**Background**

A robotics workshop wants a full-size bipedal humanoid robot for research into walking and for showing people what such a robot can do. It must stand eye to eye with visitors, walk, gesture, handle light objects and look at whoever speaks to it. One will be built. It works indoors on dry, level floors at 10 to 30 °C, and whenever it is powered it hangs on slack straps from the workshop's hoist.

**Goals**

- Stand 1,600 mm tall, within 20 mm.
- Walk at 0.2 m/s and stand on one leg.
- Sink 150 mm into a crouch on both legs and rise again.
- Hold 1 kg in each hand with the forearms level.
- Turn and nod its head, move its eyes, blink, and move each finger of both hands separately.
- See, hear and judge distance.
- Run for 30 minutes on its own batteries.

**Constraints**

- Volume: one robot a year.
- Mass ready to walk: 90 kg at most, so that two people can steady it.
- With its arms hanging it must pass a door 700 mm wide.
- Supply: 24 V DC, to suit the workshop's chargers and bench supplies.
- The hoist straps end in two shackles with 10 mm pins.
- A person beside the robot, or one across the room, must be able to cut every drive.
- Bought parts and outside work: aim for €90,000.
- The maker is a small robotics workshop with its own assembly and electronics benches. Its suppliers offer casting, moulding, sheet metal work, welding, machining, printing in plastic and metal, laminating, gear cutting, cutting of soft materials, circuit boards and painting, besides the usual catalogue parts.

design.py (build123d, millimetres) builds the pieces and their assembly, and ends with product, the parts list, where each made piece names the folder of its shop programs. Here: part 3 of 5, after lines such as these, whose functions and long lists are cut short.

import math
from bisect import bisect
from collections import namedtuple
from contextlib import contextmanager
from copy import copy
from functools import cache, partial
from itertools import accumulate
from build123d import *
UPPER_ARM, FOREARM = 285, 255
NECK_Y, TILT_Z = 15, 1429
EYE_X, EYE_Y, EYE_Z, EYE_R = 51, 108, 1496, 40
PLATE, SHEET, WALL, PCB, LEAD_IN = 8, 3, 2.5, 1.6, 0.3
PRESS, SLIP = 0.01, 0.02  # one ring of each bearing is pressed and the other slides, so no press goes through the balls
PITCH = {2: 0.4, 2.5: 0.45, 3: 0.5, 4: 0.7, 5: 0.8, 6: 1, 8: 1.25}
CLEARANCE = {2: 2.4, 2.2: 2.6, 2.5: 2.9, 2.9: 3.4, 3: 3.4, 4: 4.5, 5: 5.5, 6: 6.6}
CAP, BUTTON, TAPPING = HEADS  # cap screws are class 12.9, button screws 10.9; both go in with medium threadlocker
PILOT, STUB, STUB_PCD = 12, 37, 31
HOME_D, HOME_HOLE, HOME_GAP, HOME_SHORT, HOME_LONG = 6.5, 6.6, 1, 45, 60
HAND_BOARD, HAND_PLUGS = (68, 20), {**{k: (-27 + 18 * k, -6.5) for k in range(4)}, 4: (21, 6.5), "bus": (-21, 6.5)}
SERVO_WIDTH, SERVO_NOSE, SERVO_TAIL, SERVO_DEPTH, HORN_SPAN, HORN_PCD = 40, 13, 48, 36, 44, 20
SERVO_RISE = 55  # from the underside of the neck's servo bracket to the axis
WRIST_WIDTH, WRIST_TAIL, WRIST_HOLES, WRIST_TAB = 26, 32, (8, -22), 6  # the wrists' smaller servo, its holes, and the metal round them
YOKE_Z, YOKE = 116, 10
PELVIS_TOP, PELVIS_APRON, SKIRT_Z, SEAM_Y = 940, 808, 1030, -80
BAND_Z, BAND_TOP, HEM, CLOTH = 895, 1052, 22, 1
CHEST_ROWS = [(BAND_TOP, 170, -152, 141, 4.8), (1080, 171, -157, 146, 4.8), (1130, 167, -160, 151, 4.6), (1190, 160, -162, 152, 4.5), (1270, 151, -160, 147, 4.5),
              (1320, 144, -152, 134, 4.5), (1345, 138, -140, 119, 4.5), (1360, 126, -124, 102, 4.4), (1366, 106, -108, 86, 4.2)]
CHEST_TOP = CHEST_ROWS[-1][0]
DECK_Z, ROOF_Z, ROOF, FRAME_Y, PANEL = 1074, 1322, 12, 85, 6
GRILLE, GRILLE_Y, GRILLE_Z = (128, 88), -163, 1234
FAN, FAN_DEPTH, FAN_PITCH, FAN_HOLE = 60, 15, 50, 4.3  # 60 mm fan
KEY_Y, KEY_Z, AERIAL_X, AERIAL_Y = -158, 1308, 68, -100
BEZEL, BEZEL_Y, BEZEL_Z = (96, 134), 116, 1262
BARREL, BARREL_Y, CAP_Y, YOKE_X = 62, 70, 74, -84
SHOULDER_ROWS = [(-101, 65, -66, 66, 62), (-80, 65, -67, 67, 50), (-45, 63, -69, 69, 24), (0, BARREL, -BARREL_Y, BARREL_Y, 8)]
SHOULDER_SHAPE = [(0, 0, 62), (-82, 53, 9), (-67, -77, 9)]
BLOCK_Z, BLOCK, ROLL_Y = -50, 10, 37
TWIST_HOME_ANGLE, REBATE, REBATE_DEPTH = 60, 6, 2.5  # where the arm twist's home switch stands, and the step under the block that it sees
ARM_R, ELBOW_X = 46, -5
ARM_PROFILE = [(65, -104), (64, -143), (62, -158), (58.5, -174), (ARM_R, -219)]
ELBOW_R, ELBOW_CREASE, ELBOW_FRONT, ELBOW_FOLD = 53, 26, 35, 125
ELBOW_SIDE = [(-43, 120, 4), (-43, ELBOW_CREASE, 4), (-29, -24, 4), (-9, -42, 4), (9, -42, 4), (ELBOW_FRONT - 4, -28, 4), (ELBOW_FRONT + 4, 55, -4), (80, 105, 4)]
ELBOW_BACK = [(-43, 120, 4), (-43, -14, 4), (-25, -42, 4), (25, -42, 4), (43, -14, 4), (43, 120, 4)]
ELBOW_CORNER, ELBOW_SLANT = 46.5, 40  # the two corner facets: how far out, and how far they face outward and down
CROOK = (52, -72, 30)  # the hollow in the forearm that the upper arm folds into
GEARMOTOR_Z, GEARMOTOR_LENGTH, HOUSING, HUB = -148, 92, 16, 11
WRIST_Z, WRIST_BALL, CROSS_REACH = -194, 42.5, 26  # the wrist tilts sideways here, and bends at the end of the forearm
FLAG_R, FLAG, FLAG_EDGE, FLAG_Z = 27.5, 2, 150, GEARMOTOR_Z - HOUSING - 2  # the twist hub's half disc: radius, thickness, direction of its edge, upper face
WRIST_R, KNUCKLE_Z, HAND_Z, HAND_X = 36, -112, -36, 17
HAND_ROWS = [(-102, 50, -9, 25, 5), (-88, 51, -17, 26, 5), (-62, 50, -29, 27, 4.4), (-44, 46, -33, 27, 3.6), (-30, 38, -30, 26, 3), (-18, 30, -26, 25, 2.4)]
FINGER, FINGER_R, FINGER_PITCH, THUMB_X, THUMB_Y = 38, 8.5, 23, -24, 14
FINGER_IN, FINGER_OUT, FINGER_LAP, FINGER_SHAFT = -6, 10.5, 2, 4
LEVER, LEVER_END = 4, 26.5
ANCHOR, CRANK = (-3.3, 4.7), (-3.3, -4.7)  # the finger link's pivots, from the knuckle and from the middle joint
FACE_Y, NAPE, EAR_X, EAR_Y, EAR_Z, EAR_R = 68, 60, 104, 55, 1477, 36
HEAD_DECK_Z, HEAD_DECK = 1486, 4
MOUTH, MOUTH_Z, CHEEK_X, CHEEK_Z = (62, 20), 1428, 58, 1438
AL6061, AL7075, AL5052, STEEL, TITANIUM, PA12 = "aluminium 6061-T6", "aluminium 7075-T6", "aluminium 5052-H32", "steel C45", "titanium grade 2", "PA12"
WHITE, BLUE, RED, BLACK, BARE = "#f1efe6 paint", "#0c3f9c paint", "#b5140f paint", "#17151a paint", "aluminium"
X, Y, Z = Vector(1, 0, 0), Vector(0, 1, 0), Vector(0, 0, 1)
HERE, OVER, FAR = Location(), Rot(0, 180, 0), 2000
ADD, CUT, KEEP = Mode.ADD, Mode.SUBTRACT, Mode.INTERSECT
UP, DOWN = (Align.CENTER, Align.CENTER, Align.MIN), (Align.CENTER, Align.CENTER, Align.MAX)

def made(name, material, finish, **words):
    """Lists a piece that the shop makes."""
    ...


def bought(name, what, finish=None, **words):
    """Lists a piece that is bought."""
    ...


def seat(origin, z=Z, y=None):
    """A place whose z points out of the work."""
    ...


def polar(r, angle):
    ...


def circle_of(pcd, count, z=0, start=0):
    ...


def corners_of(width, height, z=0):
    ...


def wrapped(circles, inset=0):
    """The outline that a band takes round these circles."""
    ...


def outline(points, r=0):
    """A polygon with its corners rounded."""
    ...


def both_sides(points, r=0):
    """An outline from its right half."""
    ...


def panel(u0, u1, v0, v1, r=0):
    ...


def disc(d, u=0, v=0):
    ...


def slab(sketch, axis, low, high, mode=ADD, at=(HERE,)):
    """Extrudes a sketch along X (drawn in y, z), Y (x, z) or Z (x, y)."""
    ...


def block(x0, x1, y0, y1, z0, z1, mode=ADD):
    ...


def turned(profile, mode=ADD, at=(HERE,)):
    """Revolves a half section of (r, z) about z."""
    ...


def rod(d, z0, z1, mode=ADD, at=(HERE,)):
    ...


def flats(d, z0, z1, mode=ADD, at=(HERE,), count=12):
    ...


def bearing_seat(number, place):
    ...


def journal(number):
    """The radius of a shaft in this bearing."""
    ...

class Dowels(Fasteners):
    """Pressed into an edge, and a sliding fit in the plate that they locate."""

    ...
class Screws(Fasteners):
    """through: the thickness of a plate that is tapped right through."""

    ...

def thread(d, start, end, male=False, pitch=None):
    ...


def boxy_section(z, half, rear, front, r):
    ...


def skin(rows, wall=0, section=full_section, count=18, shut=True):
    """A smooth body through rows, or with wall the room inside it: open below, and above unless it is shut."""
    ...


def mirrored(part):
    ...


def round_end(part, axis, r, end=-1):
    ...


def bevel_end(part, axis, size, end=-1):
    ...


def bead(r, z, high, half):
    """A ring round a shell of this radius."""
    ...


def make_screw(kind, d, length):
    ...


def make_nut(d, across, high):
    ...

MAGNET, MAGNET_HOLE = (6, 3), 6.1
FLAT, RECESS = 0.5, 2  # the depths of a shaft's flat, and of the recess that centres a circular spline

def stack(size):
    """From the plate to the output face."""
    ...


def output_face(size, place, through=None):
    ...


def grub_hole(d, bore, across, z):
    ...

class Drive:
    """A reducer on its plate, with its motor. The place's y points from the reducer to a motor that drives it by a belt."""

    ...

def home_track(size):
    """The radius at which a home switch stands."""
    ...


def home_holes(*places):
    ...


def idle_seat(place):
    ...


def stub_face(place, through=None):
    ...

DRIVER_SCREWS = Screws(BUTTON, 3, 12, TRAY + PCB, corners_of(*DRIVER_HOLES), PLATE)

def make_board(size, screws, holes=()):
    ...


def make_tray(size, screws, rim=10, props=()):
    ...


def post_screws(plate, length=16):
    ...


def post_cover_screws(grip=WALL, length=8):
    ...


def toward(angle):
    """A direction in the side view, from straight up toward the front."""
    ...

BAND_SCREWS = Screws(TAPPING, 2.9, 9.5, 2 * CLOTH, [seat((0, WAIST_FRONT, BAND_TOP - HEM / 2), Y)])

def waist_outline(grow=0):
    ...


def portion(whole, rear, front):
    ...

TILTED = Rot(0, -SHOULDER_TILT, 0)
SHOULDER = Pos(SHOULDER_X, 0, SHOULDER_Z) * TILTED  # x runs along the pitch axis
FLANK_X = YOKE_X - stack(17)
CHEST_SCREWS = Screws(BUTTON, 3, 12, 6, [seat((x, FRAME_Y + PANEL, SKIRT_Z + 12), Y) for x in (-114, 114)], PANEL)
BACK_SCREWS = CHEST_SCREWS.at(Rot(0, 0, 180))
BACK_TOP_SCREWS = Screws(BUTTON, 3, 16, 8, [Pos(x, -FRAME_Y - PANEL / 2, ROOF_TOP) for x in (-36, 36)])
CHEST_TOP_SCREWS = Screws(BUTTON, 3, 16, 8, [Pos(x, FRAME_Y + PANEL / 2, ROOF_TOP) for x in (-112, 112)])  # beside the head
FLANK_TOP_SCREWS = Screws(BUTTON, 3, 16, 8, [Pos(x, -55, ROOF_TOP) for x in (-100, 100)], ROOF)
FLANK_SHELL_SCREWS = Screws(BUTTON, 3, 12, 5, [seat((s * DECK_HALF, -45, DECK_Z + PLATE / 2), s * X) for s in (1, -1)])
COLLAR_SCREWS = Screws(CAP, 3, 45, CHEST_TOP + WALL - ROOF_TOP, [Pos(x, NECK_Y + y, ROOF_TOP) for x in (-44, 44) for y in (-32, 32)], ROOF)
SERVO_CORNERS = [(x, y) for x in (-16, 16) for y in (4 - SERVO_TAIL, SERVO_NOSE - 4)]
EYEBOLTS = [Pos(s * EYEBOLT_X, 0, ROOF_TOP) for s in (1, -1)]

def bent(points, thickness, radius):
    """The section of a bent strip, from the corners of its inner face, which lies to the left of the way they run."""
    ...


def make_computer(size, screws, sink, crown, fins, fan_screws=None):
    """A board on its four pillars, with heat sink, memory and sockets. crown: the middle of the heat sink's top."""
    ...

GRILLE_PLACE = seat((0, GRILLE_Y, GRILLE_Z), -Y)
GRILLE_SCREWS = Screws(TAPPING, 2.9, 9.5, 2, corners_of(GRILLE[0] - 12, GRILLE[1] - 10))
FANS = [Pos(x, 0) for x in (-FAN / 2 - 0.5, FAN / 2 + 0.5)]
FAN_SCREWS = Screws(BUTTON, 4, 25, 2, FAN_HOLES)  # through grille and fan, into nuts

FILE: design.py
KEY_PLACE, STOP_PLACE = seat((0, KEY_Y, KEY_Z), -Y), Pos(0, -106, CHEST_TOP + 1)
AERIALS = [Pos(s * AERIAL_X, AERIAL_Y, CHEST_TOP + 3) for s in (1, -1)]
# A well in each pad, wide enough for a box spanner, leaves the wall as thin as the fitting clamps: grip.
PanelFit = namedtuple("PanelFit", "places pad deep well grip size d pitch nut high")
PANEL_FITS = {"Key isolator": PanelFit([KEY_PLACE], 62, 15, 52, 6, "M30", 30, 1.5, 36, 6),
              "Stop button": PanelFit([STOP_PLACE], 30, 10, 26, 3, "M16", 16, 1, 19, 4),
              "Antenna": PanelFit(AERIALS, 17, 9, 13, 2, "SMA", 6.35, 0.706, 8, 2)}  # SMA bulkhead socket, 1/4-36
BEZEL_SCREWS = Screws(TAPPING, 2.9, 9.5, SHEET, [seat((x, BEZEL_Y, BEZEL_Z + z), -Y) for x in (-41, 41) for z in (-58, 40)])
DISPLAY_PLACE, DEPTH_PLACE = seat((0, 141, 1258), Y), seat((0, 130, 1302), Y)


def bezel_outline(grow=0):
    return panel(-BEZEL[0] / 2 - grow, BEZEL[0] / 2 + grow, BEZEL_Z - BEZEL[1] / 2 - grow, BEZEL_Z + BEZEL[1] / 2 + grow, 5 + grow)


@cache
def torso_shell():
    screws = (CHEST_SCREWS, CHEST_TOP_SCREWS, BACK_SCREWS, BACK_TOP_SCREWS, FLANK_SHELL_SCREWS, FLANK_TOP_SCREWS)
    with BuildPart() as room:
        add(skin(CHEST_ROWS, WALL))
        block(-FAR, FAR, -FAR, FAR, 0, BAND_TOP + WALL, CUT)
        slab(waist_outline(-WALL), Z, SKIRT_Z, BAND_TOP)
        slab(waist_outline(-8), Z, SKIRT_Z + 1, BAND_TOP + 5)
        for group in screws:
            group.boss(CUT)
        rod(8, -10, 0, CUT, BAND_SCREWS.places)
        slab(bezel_outline(WALL), Y, BEZEL_Y - SHEET, FAR, CUT)
        slab(panel(-68, 68, -48, 48, 6), Z, -9, 20, CUT, [GRILLE_PLACE])
    with BuildPart() as shell:
        add(skin(CHEST_ROWS))
        slab(waist_outline(), Z, SKIRT_Z, BAND_TOP)
        add(room.part, mode=CUT)
        slab(panel(-GRILLE[0] / 2 - 1, GRILLE[0] / 2 + 1, -GRILLE[1] / 2 - 1, GRILLE[1] / 2 + 1, 5), Z, -7, 0, ADD, [GRILLE_PLACE])
        slab(panel(-FAN - 1.5, FAN + 1.5, -FAN / 2 - 1, FAN / 2 + 1), Z, -20, 0, CUT, [GRILLE_PLACE])
        GRILLE_SCREWS.at(GRILLE_PLACE).tap()
        for fit in PANEL_FITS.values():
            rod(fit.pad, -fit.deep, 0, ADD, fit.places)
            rod(fit.pad, 0, 10, CUT, fit.places)
            rod(fit.well, -fit.deep - 8, -fit.grip, CUT, fit.places)
            rod(fit.d + 0.3, -fit.grip - 8, 0, CUT, fit.places)
        slab(bezel_outline(0.3), Y, BEZEL_Y, FAR, CUT)
        slab(panel(-35, 35, BEZEL_Z - 45, BEZEL_Z + 60, 4), Y, 0, FAR, CUT)
        slab(panel(-52, 52, -38, 56, 6), Z, ROOF_Z, FAR, CUT)  # the shells slide out from under the collar
        rod(44, -2, 60, CUT, EYEBOLTS)
        slab(wrapped([(0, 0, 39), (0, -22, 30)]), X, FLANK_X, 0, CUT, [SHOULDER, Rot(0, 0, 180) * SHOULDER])
        for group in screws:
            group.clear(70)
        BEZEL_SCREWS.clear()
        BAND_SCREWS.tap()
    return shell.part


@made("Chest shell", PA12, WHITE)
def make_chest_shell():
    return portion(torso_shell(), 0.2, FAR)


@made("Flank shell", PA12, WHITE)
def make_flank_shell():
    return portion(torso_shell(), SEAM_Y + 0.3, -0.2)


@made("Back shell", PA12, RED)
def make_back_shell():
    return portion(torso_shell(), -FAR, SEAM_Y - 0.3)


@made("Chest bezel", PA12, BLUE)
def make_chest_bezel():
    with BuildPart() as bezel:
        slab(bezel_outline(), Y, BEZEL_Y, FAR)
        add(Pos(0, 3, 0) * skin(CHEST_ROWS), mode=KEEP)
        for place, (w, h) in ((DISPLAY_PLACE, (66, 50)), (DEPTH_PLACE, (66, 34))):
            slab(panel(-w / 2 - 0.3, w / 2 + 0.3, -h / 2 - 0.3, h / 2 + 0.3), Z, -40, 0, CUT, [place])
        slab(panel(-30, 30, 1236, 1316, 2), Y, 0, FAR, CUT)
        slab(panel(-33, 33, BEZEL_Z - 62, 1229, 3), Y, 0, 148, CUT)
        with BuildPart(mode=CUT):  # the dimples in its corners
            rod(3.5, 0, 60, ADD, [seat((0, BEZEL_Y, BEZEL_Z), Y) * place for place in corners_of(BEZEL[0] - 10, BEZEL[1] - 10)])
            add(Pos(0, 1.5, 0) * skin(CHEST_ROWS), mode=CUT)
        BEZEL_SCREWS.tap()
    return bezel.part


def make_window_unit(size):
    with BuildPart() as unit:
        Box(*size, align=DOWN)
    return unit.part


bought("Chest display", "colour display module 2.8 inch, 5 V, USB", "#15120f plastic", grams=38)(partial(make_window_unit, (66, 50, 8)))
bought("Depth camera", "time-of-flight depth camera, 5 V, USB", "#2a231b plastic", grams=45)(partial(make_window_unit, (66, 34, 16)))


@made("Grille", PA12, "#1d2038 plastic")
def make_grille():
    with BuildPart() as grille:
        slab(panel(-GRILLE[0] / 2, GRILLE[0] / 2, -GRILLE[1] / 2, GRILLE[1] / 2, 5), Z, 0, 2)
        with BuildSketch():
            with Locations(*FANS):
                for r in (27, 22, 17, 12):
                    Circle(r)
                    Circle(r - 2.6, mode=CUT)
                Rectangle(60, 2.4, rotation=45, mode=CUT)
                Rectangle(60, 2.4, rotation=-45, mode=CUT)
        extrude(amount=2, mode=CUT)
        GRILLE_SCREWS.clear()
        FAN_SCREWS.at(*FANS).clear()
    return grille.part


def make_fan(size, depth, holes=()):
    with BuildPart() as fan:
        slab(panel(-size / 2, size / 2, -size / 2, size / 2, size / 15), Z, -depth, 0)
        rod(size - 3, -depth, 0, CUT)
        rod(0.42 * size, -depth, -1)
        for k in range(7):
            slab(panel(0, size / 2 - 1, -0.06 * size, 0.06 * size), Z, -0.3, 0.3, ADD, [Rot(0, 0, 360 * k / 7) * Pos(0, 0, -depth / 2) * Rot(35, 0, 0)])
        if holes:
            rod(FAN_HOLE, -depth, 0, CUT, holes)
    return fan.part


for _name in ("Back fan", "Board fan"):
    bought(_name, "fan 60 x 15, 12 V 1.5 W", "black plastic", grams=32)(partial(make_fan, FAN, FAN_DEPTH, corners_of(FAN_PITCH, FAN_PITCH)))
bought("Button screw M4x25", "ISO7380 M4x25", "blackened steel")(partial(make_screw, BUTTON, FAN_SCREWS.d, FAN_SCREWS.length))
bought("Nut M4", "ISO4032 M4", "zinc steel")(partial(make_nut, 4, 7, 3.2))


def panel_thread(name):
    fit = PANEL_FITS[name]
    return [thread(fit.d, (0, 0, 0), (0, 0, -fit.grip - fit.high - 3), True, fit.pitch)]


for _fit in PANEL_FITS.values():
    bought(f"Panel nut {_fit.size}", f"panel nut {_fit.size}, pitch {_fit.pitch}", "brass", material="brass C360",
           threads=[thread(_fit.d, (0, 0, 0), (0, 0, _fit.high), False, _fit.pitch)])(partial(make_nut, _fit.d, _fit.nut, _fit.high))


@bought("Key isolator", "key isolator switch 100 A, 60 mm bezel", "#2a241c plastic", grams=90, threads=panel_thread("Key isolator"))
def make_key_isolator():
    with BuildPart() as switch:
        turned([(0, -34), (15, -34), (15, 0), (30, 0), (30, 2), (26, 5), (16, 7), (0, 8)])
        slab(wrapped([(-7, -13, 3), (7, -13, 3)]), Z, 5, 13)
    return switch.part


@bought("Stop button", "emergency stop button 16 mm, for panels of 0.5 to 4, latching, one break contact 24 V 5 A", "#7c0a0a plastic", grams=22, threads=panel_thread("Stop button"))
def make_stop_button():
    with BuildPart() as button:
        turned([(0, -28), (8, -28), (8, 0), (11, 0), (11, 3), (6, 3), (6, 6), (14, 6), (14, 11), (11, 16), (6, 19), (0, 20)])
    return button.part


@bought("Antenna", "whip antenna 2.4 GHz with SMA bulkhead socket", "black plastic", grams=16, threads=panel_thread("Antenna"))
def make_antenna():
    r = PANEL_FITS["Antenna"].d / 2
    with BuildPart() as whip:
        turned([(0, -16), (r, -16), (r, 0), (5.5, 0), (5.5, 26), (4.6, 30), (4.2, 70), (2.2, 134), (0, 136)])
    return whip.part


@bought("Charge socket", "panel socket M16, two shrouded poles, 16 A", "black plastic", grams=14, threads=[thread(16, (0, 0, 0), (0, 0, -15), True, 1)])
def make_charge_socket():
    with BuildPart() as socket:
        turned([(0, -15), (8, -15), (8, 0), (9.5, 0), (9.5, 2), (7.5, 2), (7.5, 7), (6, 7), (6, 0), (0, 0)])
    return socket.part


COLLAR_PLACE, COLLAR_HIGH = Pos(0, NECK_Y, CHEST_TOP), 13


@bought("Neck bellows", "rubber bellows, 120 bore, 40 long, with a flange", "#0d2460 rubber", material="rubber", grams=36)
def make_neck_bellows():
    folds = [(62, 21), (62, 24), (66, 27), (66, 32), (62, 35), (62, 38), (66, 41), (66, 46), (62, 49), (62, 53)]
    with BuildPart() as bellows:
        turned([(69, COLLAR_HIGH), (73, COLLAR_HIGH), (69, 19), *folds, *((r - 2, z) for r, z in reversed(folds[1:])), (60, 19.5), (67, 17.5)], ADD, [COLLAR_PLACE])
    return bellows.part


@made("Collar", PA12, "#0d2460 paint")
def make_collar():
    with BuildPart() as collar:
        turned([(0, 0.5), (82, 0.5), (81, 4), (73.5, COLLAR_HIGH), (68, COLLAR_HIGH), (77, WALL), (0, WALL)], ADD, [COLLAR_PLACE])
        COLLAR_SCREWS.boss(ADD, COLLAR_SCREWS.grip)
        slab(panel(-30, 30, -38, 56, 10), Z, ROOF_Z, FAR, CUT)
        COLLAR_SCREWS.clear()
    return collar.part


# ================================================================ arms
SHOULDER_ROLL = Drive(17, seat((0, ROLL_Y, 0), -Y), "Shoulder motor")
ARM_TWIST = Drive(17, seat((0, 0, BLOCK_Z - stack(17)), -Z, X))
ELBOW = Drive(17, seat((ELBOW_X, 0, -UPPER_ARM), -X))
ELBOW_OUTPUT = Pos(0, 0, UPPER_ARM) * ELBOW.output
PITCH_OUTPUT = seat((YOKE_X, 0, 0), -X)
SHOULDER_STUB, SHOULDER_IDLE = seat((0, -CAP_Y, 0), Y), seat((0, STUB - CAP_Y, 0), Y)
BLOCK_REAR, BLOCK_FRONT, BLOCK_HALF = STUB - CAP_Y + PLATE, ROLL_Y - PLATE, 32
TWIST_Z = ARM_TWIST.place.position.Z
YOKE_SCREWS = Screws(CAP, 4, 16, PLATE, [seat((YOKE_X + YOKE / 2 + 1, s * CAP_Y, z), s * Y) for s in (1, -1) for z in (-28, -12, 12, 28)])
YOKE_DOWELS = Dowels(PLATE, [seat((YOKE_X + YOKE / 2, s * CAP_Y, z), s * Y) for s in (1, -1) for z in (-20, 20)])
LOOM_WAY = 5  # half the width of the arm loom's way through the yoke and the stub plate, to the roll axis
CAP_MAGNETS = {s: [seat((x, s * (CAP_Y + PLATE), z), s * Y) for x, z in ((-48, 16), (46, 0))] for s in (1, -1)}
BLOCK_SCREWS = Screws(CAP, 4, 16, PLATE, [seat((x, y, BLOCK_Z + BLOCK / 2), way) for y, way in ((BLOCK_FRONT, Y), (BLOCK_REAR, -Y)) for x in (-23, 23)])
BLOCK_DOWELS = Dowels(PLATE, [seat((x, y, BLOCK_Z + BLOCK / 2), way) for y, way in ((BLOCK_FRONT, Y), (BLOCK_REAR, -Y)) for x in (-12, 12)])
BARREL_SCREWS = Screws(BUTTON, 3, 12, 5, [seat((BLOCK_HALF, y, BLOCK_Z + BLOCK / 2), X) for y in (-8, 8)])
ELBOW_PLATE_X = ELBOW_X - PLATE / 2
ELBOW_PLATE_SCREWS = Screws(CAP, 4, 20, PLATE, [Pos(ELBOW_PLATE_X, y, TWIST_Z - PLATE) for y in (-44, -35, 35, 44)])
ARM_COVER_SCREWS = {s: Screws(BUTTON, 3, 12, 5, [seat((ELBOW_PLATE_X, s * 49, -136), s * Y)]) for s in (1, -1)}
CROOK_SCREWS = Screws(BUTTON, 3, 8, WALL, [seat((ELBOW_PLATE_X, 31, -238), Y)])
ELBOW_SEAM_SCREWS = Screws(TAPPING, 2.9, 16, 6, [seat((8, 0, -UPPER_ARM - 38), Y)])
ARM_DRIVERS = [seat((ELBOW_X - PLATE, 0, -180), -X, Y), seat((ELBOW_X, 0, -172), X, -Y)]
FOREARM_X, BAR = ELBOW_OUTPUT.position.X, 6
HOUSING_SCREWS = Screws(BUTTON, 3, 12, BAR, [seat((FOREARM_X, y, GEARMOTOR_Z - z), X) for y in (-8, 8) for z in (4, 12)])
HOUSING_R = ARM_R - WALL - 0.2
SLEEVE_SCREWS = Screws(BUTTON, 3, 8, 2.4, [seat((0, s * HOUSING_R, GEARMOTOR_Z - 8), s * Y) for s in (1, -1)])
TWIST_HOME, ELBOW_HOME, FOREARM_HOME = ARM_TWIST.home(polar(1, TWIST_HOME_ANGLE)), ELBOW.home(toward(45)), Pos(*polar(FLAG_R - 4, FLAG_EDGE), FLAG_Z + HOME_GAP)
GEARMOTOR_SCREWS = Screws(CAP, 3, 10, 5, [Pos(0, 0, GEARMOTOR_Z) * Rot(180, 0, 0) * p for p in circle_of(28, 4, start=45)])


def shoulder_outline(inset=0):
    return wrapped(SHOULDER_SHAPE, inset)


def shoulder_plate(way):
    slab(shoulder_outline(), Y, *sorted((way * CAP_Y, way * (CAP_Y + PLATE))))
    slab(outline([(-54, -30), (-54, -62), (12, -44), (-8, -30)], 5), Y, -FAR, FAR, CUT)
    slab(outline([(-58, 30), (14, 30), (8, 46), (-58, 46)], 5), Y, -FAR, FAR, CUT)
    rod(MAGNET_HOLE, -PLATE, 0, CUT, CAP_MAGNETS[way])
    YOKE_SCREWS.at(TILTED).clear()
    YOKE_DOWELS.at(TILTED).clear()


@made("Shoulder drive plate", AL6061, WHITE)
def make_shoulder_drive_plate():
    with BuildPart() as plate:
        shoulder_plate(1)
        output_face(17, SHOULDER_ROLL.output, PLATE)
    return plate.part

@made("Shoulder stub plate", AL6061, WHITE)
def make_shoulder_stub_plate():
    with BuildPart() as plate:
        shoulder_plate(-1)
        stub_face(SHOULDER_STUB, PLATE)
        slab(panel(YOKE_X + 2, -28, -LOOM_WAY, LOOM_WAY, 4), Y, -FAR, FAR, CUT, [TILTED])
    return plate.part


@made("Shoulder yoke", AL6061, WHITE)
def make_shoulder_yoke():
    """Its rim is the home switch's flag: open with the arm less than 10 degrees forward, and metal all the way beyond."""
    track, notch = home_track(17), 7
    y, z = polar(track, 47)
    with BuildPart() as plate:
        slab(panel(-CAP_Y, CAP_Y, -34, 34) + disc(2 * track + 8), X, YOKE_X, YOKE_X + YOKE)
        slab(wrapped([(y, z, notch), (y, 60, notch), (-y, 60, notch), (-y, z, notch), (0, 0, notch + 0.5 - track)]), X, YOKE_X, YOKE_X + YOKE, CUT)
        for s in (1, -1):
            slab(panel(*sorted((s * 40, s * FAR)), -LOOM_WAY, LOOM_WAY, 4), X, YOKE_X, YOKE_X + YOKE, CUT)  # the arm loom is laid in from the edge
        output_face(17, PITCH_OUTPUT, YOKE)
        YOKE_SCREWS.tap()
        YOKE_DOWELS.ream()
    return plate.part


def make_shoulder_cap(way):
    face, high = way * (CAP_Y + PLATE), 10
    with BuildPart() as cap:
        slab(shoulder_outline(3), Y, *sorted((face, face + way * high)))
        round_end(cap, Axis.Y, 4, -(way > 0))
        slab(shoulder_outline(6), Y, *sorted((face, face + way * (high - WALL))), CUT)
        rod(10, 0, high - 1, ADD, CAP_MAGNETS[way])
        rod(MAGNET_HOLE + 0.1, 0, MAGNET[1], CUT, CAP_MAGNETS[way])
        rod(9, 0, 5.5, CUT, [TILTED * p * Pos(0, 0, PLATE) for p in YOKE_SCREWS.places])
    return cap.part


@made("Shoulder cap A", PA12, BLUE)
def make_shoulder_cap_a():
    """Right front and left rear."""
    return make_shoulder_cap(1)


@made("Shoulder cap B", PA12, BLUE)
def make_shoulder_cap_b():
    """Right rear and left front."""
    return make_shoulder_cap(-1)


def roll_cheek():
    return wrapped([(0, 0, BLOCK_HALF), (1 - BLOCK_HALF, BLOCK_Z + 1, 1), (BLOCK_HALF - 1, BLOCK_Z + 1, 1)])


@made("Roll drive plate", AL6061, BARE)
def make_roll_drive_plate():
    with BuildPart() as plate:
        slab(roll_cheek(), Y, BLOCK_FRONT, ROLL_Y)
        SHOULDER_ROLL.seats()
        BLOCK_SCREWS.clear()
        BLOCK_DOWELS.clear()
    return plate.part


@made("Roll idle plate", AL6061, BARE)
def make_roll_idle_plate():
    with BuildPart() as plate:
        slab(roll_cheek(), Y, BLOCK_REAR - PLATE, BLOCK_REAR)
        idle_seat(SHOULDER_IDLE)
        BLOCK_SCREWS.clear()
        BLOCK_DOWELS.clear()
    return plate.part


@made("Arm block", AL6061, BARE)
def make_arm_block():
    """Its underside is the home switch's flag: open over the rebate, and metal for all the rest of the twist."""
    with BuildPart() as plate:
        block(-BLOCK_HALF, BLOCK_HALF, BLOCK_REAR, BLOCK_FRONT, BLOCK_Z, BLOCK_Z + BLOCK)
        block(BLOCK_HALF - REBATE, FAR, -FAR, FAR, BLOCK_Z, BLOCK_Z + REBATE_DEPTH, CUT)
        output_face(17, ARM_TWIST.output, BLOCK)
        BLOCK_SCREWS.tap()
        BLOCK_DOWELS.ream()
        BARREL_SCREWS.at(HERE, Rot(0, 0, 180)).tap()
    return plate.part


@made("Barrel outer cover", PA12, WHITE)
def make_barrel_outer_cover():
    def barrel(wall):
        with BuildPart(mode=Mode.PRIVATE) as body:
            slab(disc(2 * (BARREL - wall)), Y, wall - BARREL_Y, BARREL_Y - wall)
            fillet(body.edges().filter_by(GeomType.CIRCLE), SHOULDER_ROWS[-1][4] - wall)
            block(-FAR, FAR, -FAR, FAR, -FAR, 0, CUT)
        return body.part

    with BuildPart() as cover:
        add(skin(SHOULDER_ROWS, 0, boxy_section, 8))
        add(barrel(0))
        low, half, rear, front, r = SHOULDER_ROWS[0]
        slab(panel(-half - 1, half + 1, rear - 1, front + 1, r + 1), Z, low, low + 4)  # the rim over the twist's seam
        with BuildPart(mode=CUT):
            add(skin(SHOULDER_ROWS, WALL + 0.2, boxy_section, 8, False))
            add(barrel(WALL))
            BARREL_SCREWS.boss(CUT)
        slab(disc(84), Y, -FAR, FAR, CUT)  # the arm loom comes in beside the stub
        BARREL_SCREWS.clear(40)
        block(-FAR, 0.2, -FAR, FAR, -FAR, FAR, CUT)
    return cover.part


@made("Barrel inner cover", PA12, WHITE)
def make_barrel_inner_cover():
    with BuildPart() as cover:
        mirror(make_barrel_outer_cover(), about=Plane.YZ)
    return cover.part


@made("Shoulder band", PA12, BLUE)
def make_shoulder_band():
    with BuildPart() as band:
        slab(disc(2 * (BARREL + WALL)) - disc(2 * BARREL), Y, -42, 42)
        slab(outline([(0, 0), polar(200, 18), (200, 200), polar(200, 118)]), Y, -FAR, FAR, KEEP)
    return band.part


@made("Twist plate", AL6061, BARE)
def make_twist_plate():
    with BuildPart() as plate:
        slab(wrapped([(0, 0, 33), (TWIST_HOME.position.X, TWIST_HOME.position.Y, 6.5), (ELBOW_PLATE_X, 43, 9), (0, 0, 33), (ELBOW_PLATE_X, -43, 9)]), Z, TWIST_Z - PLATE, TWIST_Z)
        ARM_TWIST.seats()
        home_holes(TWIST_HOME)
        ELBOW_PLATE_SCREWS.clear()
    return plate.part


@made("Elbow plate", AL6061, BARE)
def make_elbow_plate():
    top = TWIST_Z - PLATE
    with BuildPart() as plate:
        slab(both_sides([(31, -UPPER_ARM), (31, -225), (49, -140), (49, top)]), X, ELBOW_X - PLATE, ELBOW_X)
        slab(disc(62, 0, -UPPER_ARM), X, ELBOW_X - PLATE, ELBOW_X)
        slab(both_sides([(15, -238), (15, -129), (29, -129), (29, top + 20)], 6), X, ELBOW_X - PLATE, ELBOW_X, CUT)
        ELBOW.seats()
        home_holes(ELBOW_HOME)
        for screws in (ELBOW_PLATE_SCREWS, DRIVER_SCREWS.at(*ARM_DRIVERS), *ARM_COVER_SCREWS.values(), CROOK_SCREWS):
            screws.tap()
    return plate.part


@cache
def upper_arm_cover():
    neck, elbow = ARM_PROFILE[-1][1], [Pos(0, 0, -UPPER_ARM)]

    def form(wall):
        with BuildPart(mode=Mode.PRIVATE) as facets:
            turned([(0, neck), (ARM_R - wall, neck), (ELBOW_R - wall, ELBOW_CREASE - UPPER_ARM), (ELBOW_R - wall, -UPPER_ARM - ELBOW_R), (0, -UPPER_ARM - ELBOW_R)])
            slab(wrapped(ELBOW_SIDE, wall), X, -FAR, FAR, KEEP, elbow)
            slab(wrapped(ELBOW_BACK, wall), Y, -FAR, FAR, KEEP, elbow)
            rod(4 * ELBOW_R, ELBOW_CORNER - wall, FAR, CUT, [elbow[0] * Rot(90 + ELBOW_SLANT, s * ELBOW_SLANT, 0) for s in (1, -1)])
        with BuildPart(mode=Mode.PRIVATE) as body:
            with BuildSketch(Plane.XZ):
                with BuildLine():
                    top, *belly, low = ((r - wall, z) for r, z in ARM_PROFILE)
                    Polyline(*belly) if wall else ThreePointArc(*belly)
                    Polyline(belly[-1], low, (0, neck), (0, top[1]), top, belly[0])
                make_face()
            revolve(axis=Axis.Z)
            add(facets.part)
        return body.part

    with BuildPart() as cover:
        add(form(0))
        bead(ARM_R, neck, 4, 3.5)
        turned([(63.4, -143.6), (70, -143.6), (70, -142.4), (63.4, -142.4)], CUT)
        with BuildPart(mode=CUT):
            add(form(WALL))
            for screws in (*ARM_COVER_SCREWS.values(), CROOK_SCREWS):
                screws.boss(CUT)
            slab(wrapped([(8, -38, 4.5), (8, -60, 4.5)]), Y, -FAR, FAR, CUT, elbow)  # the rib that takes the seam's screw
        block(FOREARM_X - 1, FOREARM_X + BAR + 1, -18, FAR, -FAR, 46 - UPPER_ARM, CUT)
        block(-30, -21, -9, FAR, -FAR, 34 - UPPER_ARM, CUT)  # for the forearm's leads
        for screws in (*ARM_COVER_SCREWS.values(), CROOK_SCREWS, ELBOW_SEAM_SCREWS):
            screws.clear(30)
        ELBOW_SEAM_SCREWS.tap()
    return cover.part


@made("Upper arm front cover", PA12, WHITE)
def make_upper_arm_front_cover():
    return portion(upper_arm_cover(), 0.2, FAR)


@made("Upper arm rear cover", PA12, WHITE)
def make_upper_arm_rear_cover():
    return portion(upper_arm_cover(), -FAR, -0.2)


@made("Forearm bar", AL7075, WHITE)
def make_forearm_bar():
    with BuildPart() as bar:
        slab(wrapped([(0, 0, 16), (-13, GEARMOTOR_Z - HOUSING + 1, 1), (13, GEARMOTOR_Z - HOUSING + 1, 1)]), X, FOREARM_X, FOREARM_X + BAR)
        output_face(17, ELBOW_OUTPUT, BAR)
        HOUSING_SCREWS.clear()
    return bar.part


@made("Twist housing", AL6061, BARE)
def make_twist_housing():
    low = GEARMOTOR_Z - HOUSING
    with BuildPart() as housing:
        rod(2 * HOUSING_R, low, GEARMOTOR_Z)
        block(FOREARM_X, FAR, -FAR, FAR, -FAR, FAR, CUT)
        bearing_seat(6805, Pos(0, 0, low) * OVER)
        rod(34.5, low, GEARMOTOR_Z - GEARMOTOR_SCREWS.grip, CUT)
        rod(20, low, GEARMOTOR_Z, CUT)
        slab(wrapped([(-30, -14, 6.5), (-30, 0, 6.5)]), Z, low, GEARMOTOR_Z, CUT)  # for the hand's loom
        home_holes(FOREARM_HOME)
        GEARMOTOR_SCREWS.clear()
        HOUSING_SCREWS.tap()
        SLEEVE_SCREWS.tap()
    return housing.part


GEARMOTOR_SHAFT = 8
GEARMOTOR = "geared motor 36 mm, 24 V 60 W, 156:1, 10 N m, 19 N m peak, with encoder"


@bought("Gearmotor case", GEARMOTOR, "steel", grams=520, threads=GEARMOTOR_SCREWS.threads())
def make_gearmotor_case():
    z, tail = GEARMOTOR_Z, GEARMOTOR_Z + GEARMOTOR_LENGTH
    with BuildPart() as case:
        turned([(4.03, z - 2), (9.95, z - 2), (9.95, z), (18, z), (18, z + 38), (17, z + 39), (17, tail - 8), (14, tail - 8), (14, tail), (0, tail), (0, z + 10), (4.03, z + 10)])
        GEARMOTOR_SCREWS.ready_tapped()
    return case.part


@bought("Gearmotor shaft", GEARMOTOR, "steel", grams=14)
def make_gearmotor_shaft():
    with BuildPart() as shaft:
        rod(GEARMOTOR_SHAFT, GEARMOTOR_Z - 25, GEARMOTOR_Z + 9.8)
        block(-5, 5, 4 - FLAT, 5, GEARMOTOR_Z - 25, GEARMOTOR_Z - 12, CUT)
    return shaft.part


HUB_Z = GEARMOTOR_Z - HOUSING - HUB
HUB_GRUB_Z, HUB_FACE = GEARMOTOR_Z - HOUSING - 5, seat((0, 0, HUB_Z), -Z)
HORN_SCREWS = Screws(BUTTON, 2.5, 6, SHEET, circle_of(HORN_PCD, 4, start=45))
HUB_SCREWS = Screws(BUTTON, 2.5, 8, SHEET, HORN_SCREWS.places)


def flag_outline():
    """The home switch's flag: metal on one side of the middle, open on the other."""
    with BuildSketch(mode=Mode.PRIVATE) as flag:
        Circle(FLAG_R)
        Rectangle(FAR, FAR, align=(Align.CENTER, Align.MAX), mode=CUT)
        Circle(14.5)
        fillet(flag.vertices().sort_by_distance((0, 0, 0))[:2], 6)
    return Rot(0, 0, FLAG_EDGE) * flag.sketch


@made("Twist hub", AL7075, BARE)
def make_twist_hub(halved=True):
    face = GEARMOTOR_Z - HOUSING
    with BuildPart() as hub:
        turned([(0, HUB_Z), (13.7, HUB_Z), (14, HUB_Z + 0.3), (14, face), (journal(6805), face), (journal(6805), face + 6.5), (12, face + 7), (0, face + 7)])
        slab(flag_outline() if halved else disc(2 * FLAG_R), Z, FLAG_Z - FLAG, FLAG_Z)
        rod(GEARMOTOR_SHAFT, HUB_Z, face + 7, CUT)
        if halved:
            grub_hole(6, GEARMOTOR_SHAFT, 28, HUB_GRUB_Z)
            HUB_SCREWS.at(HUB_FACE).tap()
    return hub.part


@made("Forearm cover", PA12, WHITE)
def make_forearm_cover():
    band, end, (y, z, r) = -178, WRIST_Z - 1, CROOK
    folded = [Rot(-ELBOW_FOLD, 0, 0)]
    with BuildPart() as cover:
        turned([(0, -8), (ARM_R, -8), (ARM_R, band + 32), (49, band + 29), (49, band + 22), (48, band + 21), (48, band + 4), (49.5, band + 3), (49.5, band), (47, band), (ARM_R, end), (0, end)])
        slab(disc(2 * r, y, z), X, -FAR, FAR, CUT)
        with BuildPart(mode=CUT):
            rod(2 * (ARM_R - WALL), end, 0)
            slab(disc(2 * (r + WALL), y, z), X, -FAR, FAR, CUT)
        slab(disc(2 * ARM_R + 6), X, -FAR, FAR, CUT)
        slab(panel(-ELBOW_R, ELBOW_FRONT + 1.5, 0, 70), X, -FAR, FAR, CUT, folded)  # clear of the upper arm's front
        SLEEVE_SCREWS.clear(6)
        rod(CLEARANCE[SLEEVE_SCREWS.d], -1, 1, CUT, SLEEVE_SCREWS.places)
        rod(6.5, 0, ARM_R, CUT, HOUSING_SCREWS.places)  # these screws go in last
    return cover.part


# ---------------------------------------------------------------- bus servos for neck and wrists
# z is the output's axis; the case runs toward -y.
SERVO_RATINGS = {"Servo": dict(rated=3, peak=6, speed=170), "Wrist servo": dict(rated=2.5, peak=5, speed=170)}
BOTH_FACES = [seat((0, 0, s * HORN_SPAN / 2), s * Z) for s in (1, -1)]
BRACKET_FOOT, BRACKET_LEG = seat((0, -SERVO_RISE, 0), Y, Z), 19
HORN_THREADS = [thread(2.5, p.position, (p * Pos(0, 0, -3.5)).position) for p in HORN_SCREWS.at(*BOTH_FACES).places]


def case_screws(spots):
    return Screws(BUTTON, 2.5, 8, SHEET, [seat((x, y, s * SERVO_DEPTH / 2), s * Z) for s in (1, -1) for x, y in spots])


SERVO_SCREWS, WRIST_SCREWS = case_screws(SERVO_CORNERS[::2]), case_screws([(s * WRIST_HOLES[0], WRIST_HOLES[1]) for s in (-1, 1)])


def make_servo_case(width, tail, holes):
    with BuildPart() as case:
        slab(panel(-width / 2, width / 2, -tail, SERVO_NOSE, 3), Z, -SERVO_DEPTH / 2, SERVO_DEPTH / 2)
        rod(8.06, -FAR, FAR, CUT)
        holes.ready_tapped()
    return case.part


def make_servo_horns():
    with BuildPart() as horns:
        rod(8, -HORN_SPAN / 2, HORN_SPAN / 2)
        rod(26, -3.8, 0, ADD, BOTH_FACES)
        flats(HORN_SCREWS.d, -3.8, 0, CUT, HORN_SCREWS.at(*BOTH_FACES).places)
    return horns.part


for _name, _width, _tail, _holes, _grams in (("Servo", SERVO_WIDTH, SERVO_TAIL, case_screws(SERVO_CORNERS), 112), ("Wrist servo", WRIST_WIDTH, WRIST_TAIL, WRIST_SCREWS, 76)):
    _r = SERVO_RATINGS[_name]
    _what = f"bus servo {_width} x {_tail + SERVO_NOSE} x {HORN_SPAN}, 12 V, {_r['rated']} N m rated, {_r['peak']} N m stall, with absolute encoder and CAN"
    bought(f"{_name} case", _what, "black plastic", grams=_grams, threads=_holes.threads())(partial(make_servo_case, _width, _tail, _holes))
    bought(f"{_name} horns", _what, BARE, grams=14, threads=HORN_THREADS)(make_servo_horns)


@made("Servo bracket", AL5052, BARE)
def make_servo_bracket():
    half, floor, top = SERVO_DEPTH / 2, SHEET - SERVO_RISE, BRACKET_LEG - SERVO_RISE
    with BuildPart() as bracket:
        slab(bent([(top, half), (floor, half), (floor, -half), (top, -half)], SHEET, SHEET), X, -SERVO_WIDTH / 2, SERVO_WIDTH / 2)
        SERVO_SCREWS.clear()
        HORN_SCREWS.at(BRACKET_FOOT).clear()
    return bracket.part


# ---------------------------------------------------------------- wrist: one servo lies across the forearm and tilts the cuff, the other stands in the cuff and bends the hand
WRIST_TILT, WRIST_BEND = seat((0, 0, WRIST_Z), X, Y), seat((0, 0, -FOREARM), Y, -Z)
CROSS_PLACE, CROSS_FOOT = Pos(0, 0, WRIST_Z) * Rot(0, 0, 90), -FOREARM - WRIST_HOLES[1] - WRIST_TAB - WRIST_Z
CUFF_SCREWS = Screws(BUTTON, 2.5, 8, 5.5, [seat((0, WRIST_HOLES[1], SERVO_DEPTH / 2 + SHEET))], SHEET).at(WRIST_BEND)


def saddle(floor, foot, rear, front):
    """A bent U that hangs over a servo's case."""
    half = SERVO_DEPTH / 2
    slab(bent([(half, foot), (half, floor), (-half, floor), (-half, foot)], SHEET, SHEET), Y, rear, front)


@made("Wrist bracket", AL5052, BARE)
def make_wrist_bracket():
    half, rear = WRIST_WIDTH / 2, WRIST_HOLES[1] - WRIST_TAB
    with BuildPart() as bracket:
        saddle(HUB_Z - SHEET, WRIST_Z - half, rear, rear + 2 * WRIST_TAB)
        block(-half, half, rear, half, HUB_Z - SHEET, HUB_Z)
        WRIST_SCREWS.at(WRIST_TILT).clear()
        HUB_SCREWS.at(HUB_FACE).clear()
    return bracket.part


@made("Wrist cross", AL5052, BARE)
def make_wrist_cross():
    own = CROSS_PLACE.inverse()
    with BuildPart() as cross:
        fork(CROSS_REACH, FORK)
        saddle(-CROSS_REACH, CROSS_FOOT, -WRIST_WIDTH / 2, WRIST_WIDTH / 2)
        WRIST_SCREWS.at(own * WRIST_BEND).clear()
        CUFF_SCREWS.at(own, own * Rot(0, 0, 180)).tap()
    return cross.part


@made("Cuff half", PA12, WHITE)
def make_cuff_half():
    """Its ball turns in the mouth of the forearm cover, and the hand's ball in its own."""
    top, waist, lip = WRIST_Z + 10, WRIST_Z - 20, 7 - FOREARM

    def form(wall):
        r = lambda z: math.sqrt((WRIST_BALL - wall) ** 2 - (z - WRIST_Z) ** 2)
        with BuildPart(mode=Mode.PRIVATE) as body:
            with BuildSketch(Plane.XZ):
                with BuildLine():
                    ball = ThreePointArc(*((r(z), z) for z in (top, WRIST_Z, waist)))
                    Polyline(ball @ 1, (WRIST_R + 5 - wall, lip), (0, lip), (0, top), ball @ 0)
                make_face()
            revolve(axis=Axis.Z)
        return body.part

    with BuildPart() as cuff:
        add(form(0))
        with BuildPart(mode=CUT):
            add(form(2))
            CUFF_SCREWS.boss(CUT)
        CUFF_SCREWS.clear(30)
        block(-FAR, FAR, -FAR, 0.2, -FAR, FAR, CUT)
    return cuff.part


# ---------------------------------------------------------------- hand: drawn from the wrist's centre, the palm toward -x
GEARBOX = 9  # half the height of a finger's gearbox
FINGER_SCREWS = Screws(CAP, 2, 6, SHEET, [seat((u, -GEARBOX, 0), -Y, X) for u in (-4, -11)])
FINGERS = [Location(Plane((HAND_X - GEARBOX, k * FINGER_PITCH, KNUCKLE_Z), x_dir=-Z, z_dir=Y)) for k in (1.5, 0.5, -0.5, -1.5)]
THUMBS = {s: Location(Plane((THUMB_X, s * THUMB_Y, HAND_Z - GEARBOX), x_dir=-X, z_dir=-Y)) for s in (1, -1)}
HAND_BOARD_PLACE, HAND_TRAY = seat((HAND_X, 0, -61.5), -X), 4
HAND_BOARD_SCREWS = Screws(CAP, 2, 8, HAND_TRAY + PCB, [Pos(x, 5) for x in (-30, 30)], SHEET)
HAND_BACK_SCREWS = Screws(BUTTON, 3, 6, 3, [seat((HAND_X + SHEET, y, -84), X) for y in (-FINGER_PITCH, FINGER_PITCH)], SHEET)
PALM_SCREWS = Screws(CAP, 3, 30, 27, [seat((HAND_X, 0, -84), -X)], SHEET)
WRIST_FACES = [seat((0, s * HORN_SPAN / 2, 0), s * Y) for s in (1, -1)]
HAND_FLAT, FORK = HORN_SPAN / 2 - SHEET, 13
PALM = [(41, KNUCKLE_Z + 1), (41, -70), (37, -49), (HAND_FLAT - 2, -46), (HAND_FLAT - 2, HAND_Z + 10)]


def fork(reach, half):
    """A bent U whose round ends lie on a servo's horns, so far from its back."""
    y, floor = HORN_SPAN / 2, SHEET - reach
    slab(bent([(-y, half), (-y, floor), (y, floor), (y, half)], SHEET, SHEET), X, -half, half)
    slab(wrapped([(0, 0, half), (0, -FAR, half)]), Y, -FAR, FAR, KEEP)
    HORN_SCREWS.at(*WRIST_FACES).clear()


@made("Hand frame", AL5052, BARE)
def make_hand_frame():
    with BuildPart() as frame:
        fork(-HAND_Z, FORK)
        with BuildPart():
            slab(bent([(HAND_X, KNUCKLE_Z + 1), (HAND_X, HAND_Z), (THUMB_X, HAND_Z)], SHEET, SHEET), Y, -41, 41)
            slab(both_sides(PALM), X, -FAR, FAR, KEEP)
        FINGER_SCREWS.at(*FINGERS, *THUMBS.values()).clear()
        for screws in (HAND_BOARD_SCREWS.at(HAND_BOARD_PLACE), HAND_BACK_SCREWS, PALM_SCREWS):
            screws.tap()
    return frame.part


@made("Hand board", "FR4", "green")
def make_hand_board():
    return make_board(HAND_BOARD, HAND_BOARD_SCREWS)


@made("Hand tray", PA12, "black plastic")
def make_hand_tray():
    with BuildPart() as tray:
        add(make_tray(HAND_BOARD, HAND_BOARD_SCREWS, 7))
        slab(panel(-5, 5, -5, 2, 1), Z, 1, HAND_TRAY, CUT, [Pos(*HAND_PLUGS["bus"])])  # a floor stays between the plug's pins and the frame
    return tray.part


@cache
def hand_shell():
    def form(wall):
        with BuildPart(mode=Mode.PRIVATE) as body:
            add(Rot(0, 0, -90) * skin(HAND_ROWS, wall, count=12, shut=False))
            Sphere(WRIST_R - wall, rotation=(0, 0, 200))
        return body.part

    with BuildPart() as shell:
        add(form(0))
        bead(WRIST_R - 0.5, -3.5, 1.8, 2)
        with BuildPart(mode=CUT):
            add(form(2.2))
            HAND_BACK_SCREWS.boss(CUT, d=9)
            PALM_SCREWS.boss(CUT, d=9)
        block(-FAR, FAR, -FAR, FAR, -1, FAR, CUT)
        block(-FORK - 0.3, FORK + 0.3, -HORN_SPAN / 2 - SHEET - 0.3, HORN_SPAN / 2 + SHEET + 0.3, -30, 0, CUT)
        HAND_BACK_SCREWS.clear(10)
        PALM_SCREWS.clear(20)
    return shell.part


@made("Hand back", PA12, WHITE)
def make_hand_back():
    with BuildPart() as cover:
        add(hand_shell())
        with BuildPart(mode=CUT):
            block(-FAR, 6.2, -FAR, FAR, -FAR, FAR)
            PALM_SCREWS.boss(ADD, d=10)
    return cover.part


@made("Palm right", PA12, WHITE)
def make_palm_right():
    with BuildPart() as cover:
        add(hand_shell())
        with BuildPart(mode=CUT):
            block(5.8, FAR, -FAR, FAR, -FAR, FAR)
            rod(10, -0.1, 40, CUT, PALM_SCREWS.places)
        slab(panel(THUMB_Y - 13.5, THUMB_Y + 13.5, -78, HAND_Z + 4, 5), X, -FAR, -8, CUT)
    return cover.part


@made("Palm left", PA12, WHITE)
def make_palm_left():
    return mirrored(make_palm_right())


# A finger is drawn along x from its knuckle; it curls toward +y, about z.
FINGER_MOTOR = "worm geared motor N20, 12 V, 0.25 N m, 0.6 N m stall, self-locking, 4 mm D shaft, with position sensor"
LINK_Z, LINK = FINGER_IN - 2.2, 2
LEVER_Z = FINGER_OUT - LEVER
LEVER_SCREWS = Screws(TAPPING, 2.2, 9.5, LEVER, [Pos(x, 0, LEVER_Z) for x in (15, 23)])


@bought("Finger motor case", FINGER_MOTOR, "white plastic", grams=17, threads=FINGER_SCREWS.threads() + [thread(2, (*ANCHOR, FINGER_IN), (*ANCHOR, FINGER_IN + 5))])
def make_finger_motor_case():
    with BuildPart() as case:
        slab(panel(-14, 6, -GEARBOX, GEARBOX, 1.5), Z, FINGER_IN, -FINGER_IN)
        slab(panel(-5, 5, FINGER_IN, -FINGER_IN, 3.5), X, -39, -14)
        rod(FINGER_SHAFT + 0.06, -3, 7, CUT)
        FINGER_SCREWS.ready_tapped()
        rod(2, FINGER_IN, FINGER_IN + 5, CUT, [Pos(*ANCHOR)])
    return case.part


def d_shaft(low, high, mode=ADD, play=0):
    slab(disc(FINGER_SHAFT + play) & panel(-3, 3, -3, (FINGER_SHAFT + play) / 2 - FLAT), Z, low, high, mode)


@bought("Finger motor shaft", FINGER_MOTOR, "steel", grams=1)
def make_finger_motor_shaft():
    with BuildPart() as shaft:
        rod(FINGER_SHAFT, -2.9, -FINGER_IN + 0.3)
        d_shaft(0, FINGER_OUT)
    return shaft.part


def finger_bone(circles):
    with BuildPart(mode=Mode.PRIVATE) as bone:
        slab(wrapped(circles), Z, FINGER_IN, FINGER_OUT)
        bevel_end(bone, Axis.Z, 1.5)
        bevel_end(bone, Axis.Z, 1, 0)
    return bone.part


@made("Finger lever", AL7075, WHITE)
def make_finger_lever():  # takes the motor's torque on a broached flat, and spreads it into the root
    with BuildPart() as lever:
        slab(wrapped([(0, 0, FINGER_R), (LEVER_END - 2, 2 - FINGER_R, 2), (LEVER_END - 2, FINGER_R - 2, 2)]), Z, LEVER_Z, FINGER_OUT)
        d_shaft(LEVER_Z, FINGER_OUT, CUT, SLIP)
        grub_hole(2.5, FINGER_SHAFT, 2 * FINGER_R, LEVER_Z + LEVER / 2)
        LEVER_SCREWS.clear()
    return lever.part


@made("Finger root", PA12, WHITE)
def make_finger_root():
    with BuildPart() as bone:
        add(finger_bone([(0, 0, FINGER_R), (FINGER, 0, FINGER_R)]))
        rod(2 * FINGER_R + 6, FINGER_IN, FINGER_OUT, CUT)
        block(-FAR, LEVER_END + 0.3, -FAR, FAR, LEVER_Z, FAR, CUT)
        rod(2 * FINGER_R + 6, FINGER_IN, FINGER_LAP + 0.25, CUT, [Pos(FINGER, 0)])
        LEVER_SCREWS.tap()
        rod(4.25, 0, FINGER_OUT, CUT, [Pos(FINGER, 0)])
        rod(7.6, FINGER_OUT - 1.5, FINGER_OUT, CUT, [Pos(FINGER, 0)])
    return bone.part


@made("Finger tip", PA12, WHITE)
def make_finger_tip():
    with BuildPart() as bone:
        add(finger_bone([(0, 0, FINGER_R), (22, 0, FINGER_R - 0.2), (38, 9, 7.3), (17.5, 14.8, -6)]))
        rod(2 * FINGER_R + 6, FINGER_LAP, FINGER_OUT, CUT)
        rod(2.4, FINGER_IN, FINGER_LAP, CUT)
        rod(1.6, FINGER_IN, FINGER_IN + 6, CUT, [Pos(*CRANK)])
    return bone.part


LINK_LENGTH = math.dist(ANCHOR, (FINGER + CRANK[0], CRANK[1]))


@made("Finger link", "stainless steel 304", WHITE)
def make_finger_link():
    with BuildPart() as link:
        slab(wrapped([(0, 0, 3.6), (LINK_LENGTH, 0, 3.6)]), Z, 0, LINK)
        rod(3.1, 0, LINK, CUT, [HERE, Pos(LINK_LENGTH, 0)])
    return link.part


def make_shoulder_screw(d, length, shoulder, grip):
    """z = 0 is where the shoulder seats."""
    with BuildPart() as screw:
        turned([(0, -length), (d / 2, -length), (d / 2, 0), (shoulder / 2, 0), (shoulder / 2, grip),
                (shoulder / 2 + 1.2, grip), (shoulder / 2 + 1.2, grip + 1.2), (0, grip + 1.2)])
        with BuildSketch(Plane.XY.offset(grip + 1.2)):
            RegularPolygon(0.75, 6, major_radius=False)
        extrude(amount=-1.5, mode=CUT)
    return screw.part


for _name, _sizes, _cuts in (("Anchor screw", (2, 4, 3, 2.4), 1), ("Crank screw", (2, 4.5, 3, 2.4), -1), ("Knuckle screw", (3, 6, 4, 7.2), -1)):
    bought(_name, f"shoulder screw {_sizes[2]} x {_sizes[3]}, M{_sizes[0]}{' thread-forming' * (_cuts < 0)}", "stainless steel", material="stainless steel 304",
           threads=[thread(_sizes[0], (0, 0, 0), (0, 0, -_sizes[1]), True, _cuts * PITCH[_sizes[0]])])(partial(make_shoulder_screw, *_sizes))


# ================================================================ head, in heights above the floor
TILT_SERVO = seat((0, NECK_Y, TILT_Z), X)
NECK_FORK = Pos(0, NECK_Y, TILT_Z) * Rot(0, 0, 90) * Rot(180, 0, 0)
HEAD_TOP, NECK_FORK_HALF, NECK_FORK_GAP = HEAD_DECK_Z + HEAD_DECK, 14, 4
HEAD_DECK_SCREWS = Screws(BUTTON, 3, 8, HEAD_DECK, [Pos(x, NECK_Y + y, HEAD_DECK_Z) for x in (-11, 11) for y in (-8, 8)], SHEET)
HEAD_POSTS = {y: [seat((s * 84, y, HEAD_DECK_Z), -Z, s * X) for s in (1, -1)] for y in (44, 80)}
HELMET_SCREWS, FACE_SCREWS = (post_cover_screws(6, 12).at(*posts) for posts in HEAD_POSTS.values())
HEAD_POST_SCREWS = post_screws(HEAD_DECK, 12).at(*HEAD_POSTS[44], *HEAD_POSTS[80])
HEAD_COMPUTER = Pos(0, 0, HEAD_TOP)
HEAD_COMPUTER_SCREWS = Screws(BUTTON, 3, 10, 6.6, corners_of(93, 65), HEAD_DECK)  # Pico-ITX
MICRO = (12, 17, 6, 24)  # a micro servo of the 9 g size (MG90S): width, tail, nose, height
TAB_Z, TAB, TAB_SPAN, TAB_PITCH = 16, 2.5, 32, 28  # its two mounting ears: underside, thickness, length over both, holes
SPLINE, HORN_TOP, HORN_ARM, MICRO_LEAD = 4.8, MICRO[3] + 4, 14, 3
TAB_MIDDLE = (MICRO[2] - MICRO[1]) / 2
TAB_HOLES = [Pos(0, TAB_MIDDLE + s * TAB_PITCH / 2, TAB_Z) for s in (1, -1)]
EYE_SERVOS = {s: Pos(s * EYE_X, EYE_Y, HEAD_TOP - TAB_Z) for s in (1, -1)}  # in windows of the deck, with their ears on it
LID_SERVO, LID_HORN = seat((MICRO[3] - 2, EYE_Y, EYE_Z), -X, Y), Rot(0, 0, 143)
EYE_SERVO_SCREWS, LID_SERVO_SCREWS = Screws(CAP, 2, 6, TAB, TAB_HOLES, HEAD_DECK), Screws(TAPPING, 2.2, 6.5, TAB, TAB_HOLES)
SADDLE_SCREWS = Screws(TAPPING, 2.2, 9.5, HEAD_DECK, [seat((-MICRO[0] / 2, -21, z), -X) for z in (-2, 8)])
HORN_SCREW = Screws(CAP, 2, 6, 2, [Pos(0, 0, HORN_TOP)])
CROWN = seat((0, -24, 1587), (0, -0.72, 0.69), (0, 0.69, 0.72))
EARS = [seat((s * EAR_X, EAR_Y, EAR_Z), s * X) for s in (1, -1)]
EAR_MAGNETS = [Pos(0, s * 23) for s in (1, -1)]  # the ears pull off, over the screws of helmet and face
MOUTH_PLACE = seat((0, 141, MOUTH_Z), Y)
RANGERS = [seat((s * CHEEK_X, 136, CHEEK_Z), Y) for s in (1, -1)]
SOCKETS = [(seat((-22, -64, 1475), -Y), (30, 9)), (seat((26, -64, 1475), -Y), (18, 9))]


@made("Neck bracket", AL5052, BARE)
def make_neck_bracket():  # half of the fork that carries the head
    with BuildPart() as bracket:
        fork(HEAD_DECK_Z - TILT_Z, NECK_FORK_HALF)
        block(-FAR, FAR, -FAR, NECK_FORK_GAP / 2, -FAR, FAR, CUT)
        HEAD_DECK_SCREWS.at(NECK_FORK.inverse()).tap()
    return bracket.part


def micro_outline(play=0):
    width, tail, nose, _ = MICRO
    return panel(-width / 2 - play, width / 2 + play, -tail - play, nose + play, 1.5 + play)


@made("Head deck", AL6061, BARE)
def make_head_deck():
    with BuildPart() as deck:
        slab(both_sides([(54, -40), (91, 20), (91, 88), (66, 98), (63, EYE_Y + 6), (EYE_X + 6, EYE_Y + 12), (EYE_X - 6, EYE_Y + 12), (38, EYE_Y + 5)], 4), Z, HEAD_DECK_Z, HEAD_TOP)
        slab(micro_outline(0.3), Z, 0, TAB_Z, CUT, EYE_SERVOS.values())
        slab(panel(-66, 66, 44, 82, 10), Z, HEAD_DECK_Z, HEAD_TOP, CUT)
        for screws in (HEAD_DECK_SCREWS, HEAD_POST_SCREWS, SADDLE_SCREWS.at(LID_SERVO)):
            screws.clear()
        EYE_SERVO_SCREWS.at(*EYE_SERVOS.values()).tap()
        HEAD_COMPUTER_SCREWS.at(HEAD_COMPUTER).tap()
    return deck.part


bought("Head computer", "Pico-ITX board, 1.66 GHz, 5 V 10 W, with heat sink, and servo outputs on a supply of their own",
       "#1f6b3a plastic", grams=140)(partial(make_computer, (100, 72), HEAD_COMPUTER_SCREWS, 32, Pos(0, 6, 24), 7))
MICRO_SERVO = "micro servo 23 x 12 x 24, 5 V, 0.06 N m rated, 0.2 N m stall, with two mounting ears, and its one-arm horn on the 4.8 spline"
MICRO_RATING = dict(rated=0.06, peak=0.2, speed=300)


@bought("Micro servo case", MICRO_SERVO, "black plastic", grams=12)
def make_micro_servo_case():
    width, _, _, high = MICRO
    with BuildPart() as case:
        slab(micro_outline(), Z, 0, high)
        slab(panel(-width / 2, width / 2, TAB_MIDDLE - TAB_SPAN / 2, TAB_MIDDLE + TAB_SPAN / 2, 1.5), Z, TAB_Z, TAB_Z + TAB)
        rod(SPLINE + 0.06, high - 5, high, CUT)
        EYE_SERVO_SCREWS.clear()
    return case.part


def horn_outline(grow=0):
    return wrapped([(0, 0, 3.5), (0, -HORN_ARM, 2)], -grow)


@bought("Micro servo spline", MICRO_SERVO, "brass", grams=1, threads=HORN_SCREW.threads())
def make_micro_servo_spline():
    with BuildPart() as spline:
        rod(SPLINE, MICRO[3] - 4.9, HORN_TOP)
        rod(6.8, MICRO[3] + 0.6, HORN_TOP)
        slab(horn_outline(), Z, HORN_TOP - 1.5, HORN_TOP)
        rod(2, -HORN_SCREW.depth, 0, CUT, HORN_SCREW.places)
    return spline.part


def horn_hub(place):
    """A pocket for the servo's own horn, whose arm takes the torque; the horn's screw clamps both."""
    slab(horn_outline(1.7), Z, HORN_TOP - 2, HORN_TOP + HORN_SCREW.grip, ADD, [place])
    slab(horn_outline(0.2), Z, MICRO[3], HORN_TOP, CUT, [place])
    HORN_SCREW.at(place).clear()

@made("Servo saddle", PA12, "black plastic")
def make_servo_saddle():  # holds the eyelids' servo on its side by both ears
    floor, tail, nose, post = -MICRO[0] / 2, -MICRO[1] - 0.3, MICRO[2] + 0.3, 5
    with BuildPart() as saddle:
        slab(outline([(floor, tail - 7.5), (8.8, tail - 7.5), (8.8, nose + 1), (4, nose + 5.2), (floor, nose + 5.2)]), Z, TAB_Z - post, TAB_Z)
        block(floor, 3, tail - 7.5, tail, -5, TAB_Z)
        block(floor, 0.3 - floor, tail, nose, -5, TAB_Z, CUT)
        block(-2.5, FAR, -FAR, 0, MICRO_LEAD - 2, MICRO_LEAD + 2, CUT)  # for the servo's lead
        LID_SERVO_SCREWS.tap()
        SADDLE_SCREWS.tap()
    return saddle.part


IRIS, IRIS_Y = 34, 33
EYE_HORN, LIDS_HORN = Pos(0, 0, HEAD_TOP - TAB_Z - EYE_Z), Pos(0, -EYE_Y, -EYE_Z) * LID_SERVO * LID_HORN  # from their joints


@made("Eyeball", PA12, "#c9cdd6 paint")
def make_eyeball():
    """From its centre."""
    with BuildPart() as ball:
        Sphere(EYE_R, rotation=(0, 0, -90))
        Sphere(EYE_R - 2, rotation=(0, 0, -90), mode=CUT)
        block(-FAR, FAR, -FAR, 19, -FAR, FAR, CUT)
        rod(IRIS + 4, 28, IRIS_Y + 1, ADD, [seat((0, 0, 0), Y)])
        slab(outline([(3, 6.5), (5, 6.5), (12, 12), (31, 12), (31, 15), (8, 15), (3, 10)]), X, -3.5, 3.5)  # over the camera
        horn_hub(EYE_HORN)
        rod(IRIS + 0.2, IRIS_Y - 2, EYE_R, CUT, [seat((0, 0, 0), Y)])
        rod(22, 20, EYE_R, CUT, [seat((0, 0, 0), Y)])
    return ball.part


@bought("Eye camera", "HD colour camera, 5 V, USB, with a 34 mm lens bezel", "#1b2f6e plastic", grams=14)
def make_eye_camera():
    with BuildPart() as camera:
        turned([(0, 16), (10, 16), (10, IRIS_Y - 2), (IRIS / 2, IRIS_Y - 2), (IRIS / 2, 36), (9, 38.8), (8, 37), (0, 38)], ADD, [seat((0, 0, 0), Y)])
    return camera.part


@made("Eyelids", PA12, "#ddd2a8 paint")
def make_eyelids():
    """From the middle of their axis."""
    sector = lambda r, low=8, high=66: outline([(0, 0), polar(r, low), polar(1.3 * r, (low + high) / 2), polar(r, high)])
    with BuildPart() as lids:
        for s in (1, -1):
            with Locations((s * EYE_X, 0, 0)):
                Sphere(EYE_R + 3, rotation=(0, 0, -90))
                Sphere(EYE_R + 1, rotation=(0, 0, -90), mode=CUT)
        slab(disc(28), X, -FAR, FAR, CUT)
        slab(disc(44) - disc(34), X, -13.5, 13.5)
        slab(disc(40), X, -8, -5)
        slab(sector(60), X, -EYE_X - 38, EYE_X + 38, KEEP)
        horn_hub(LIDS_HORN)
    return lids.part


def mask_outline():
    return wrapped([(EYE_X, EYE_Z + 1, 42), (0, EYE_Z + 64, -26), (-EYE_X, EYE_Z + 1, 42), (-52, 1446, 34), (52, 1446, 34)])


def crown_outline(r):
    return wrapped([(-22, 0, r), (22, 0, r)])
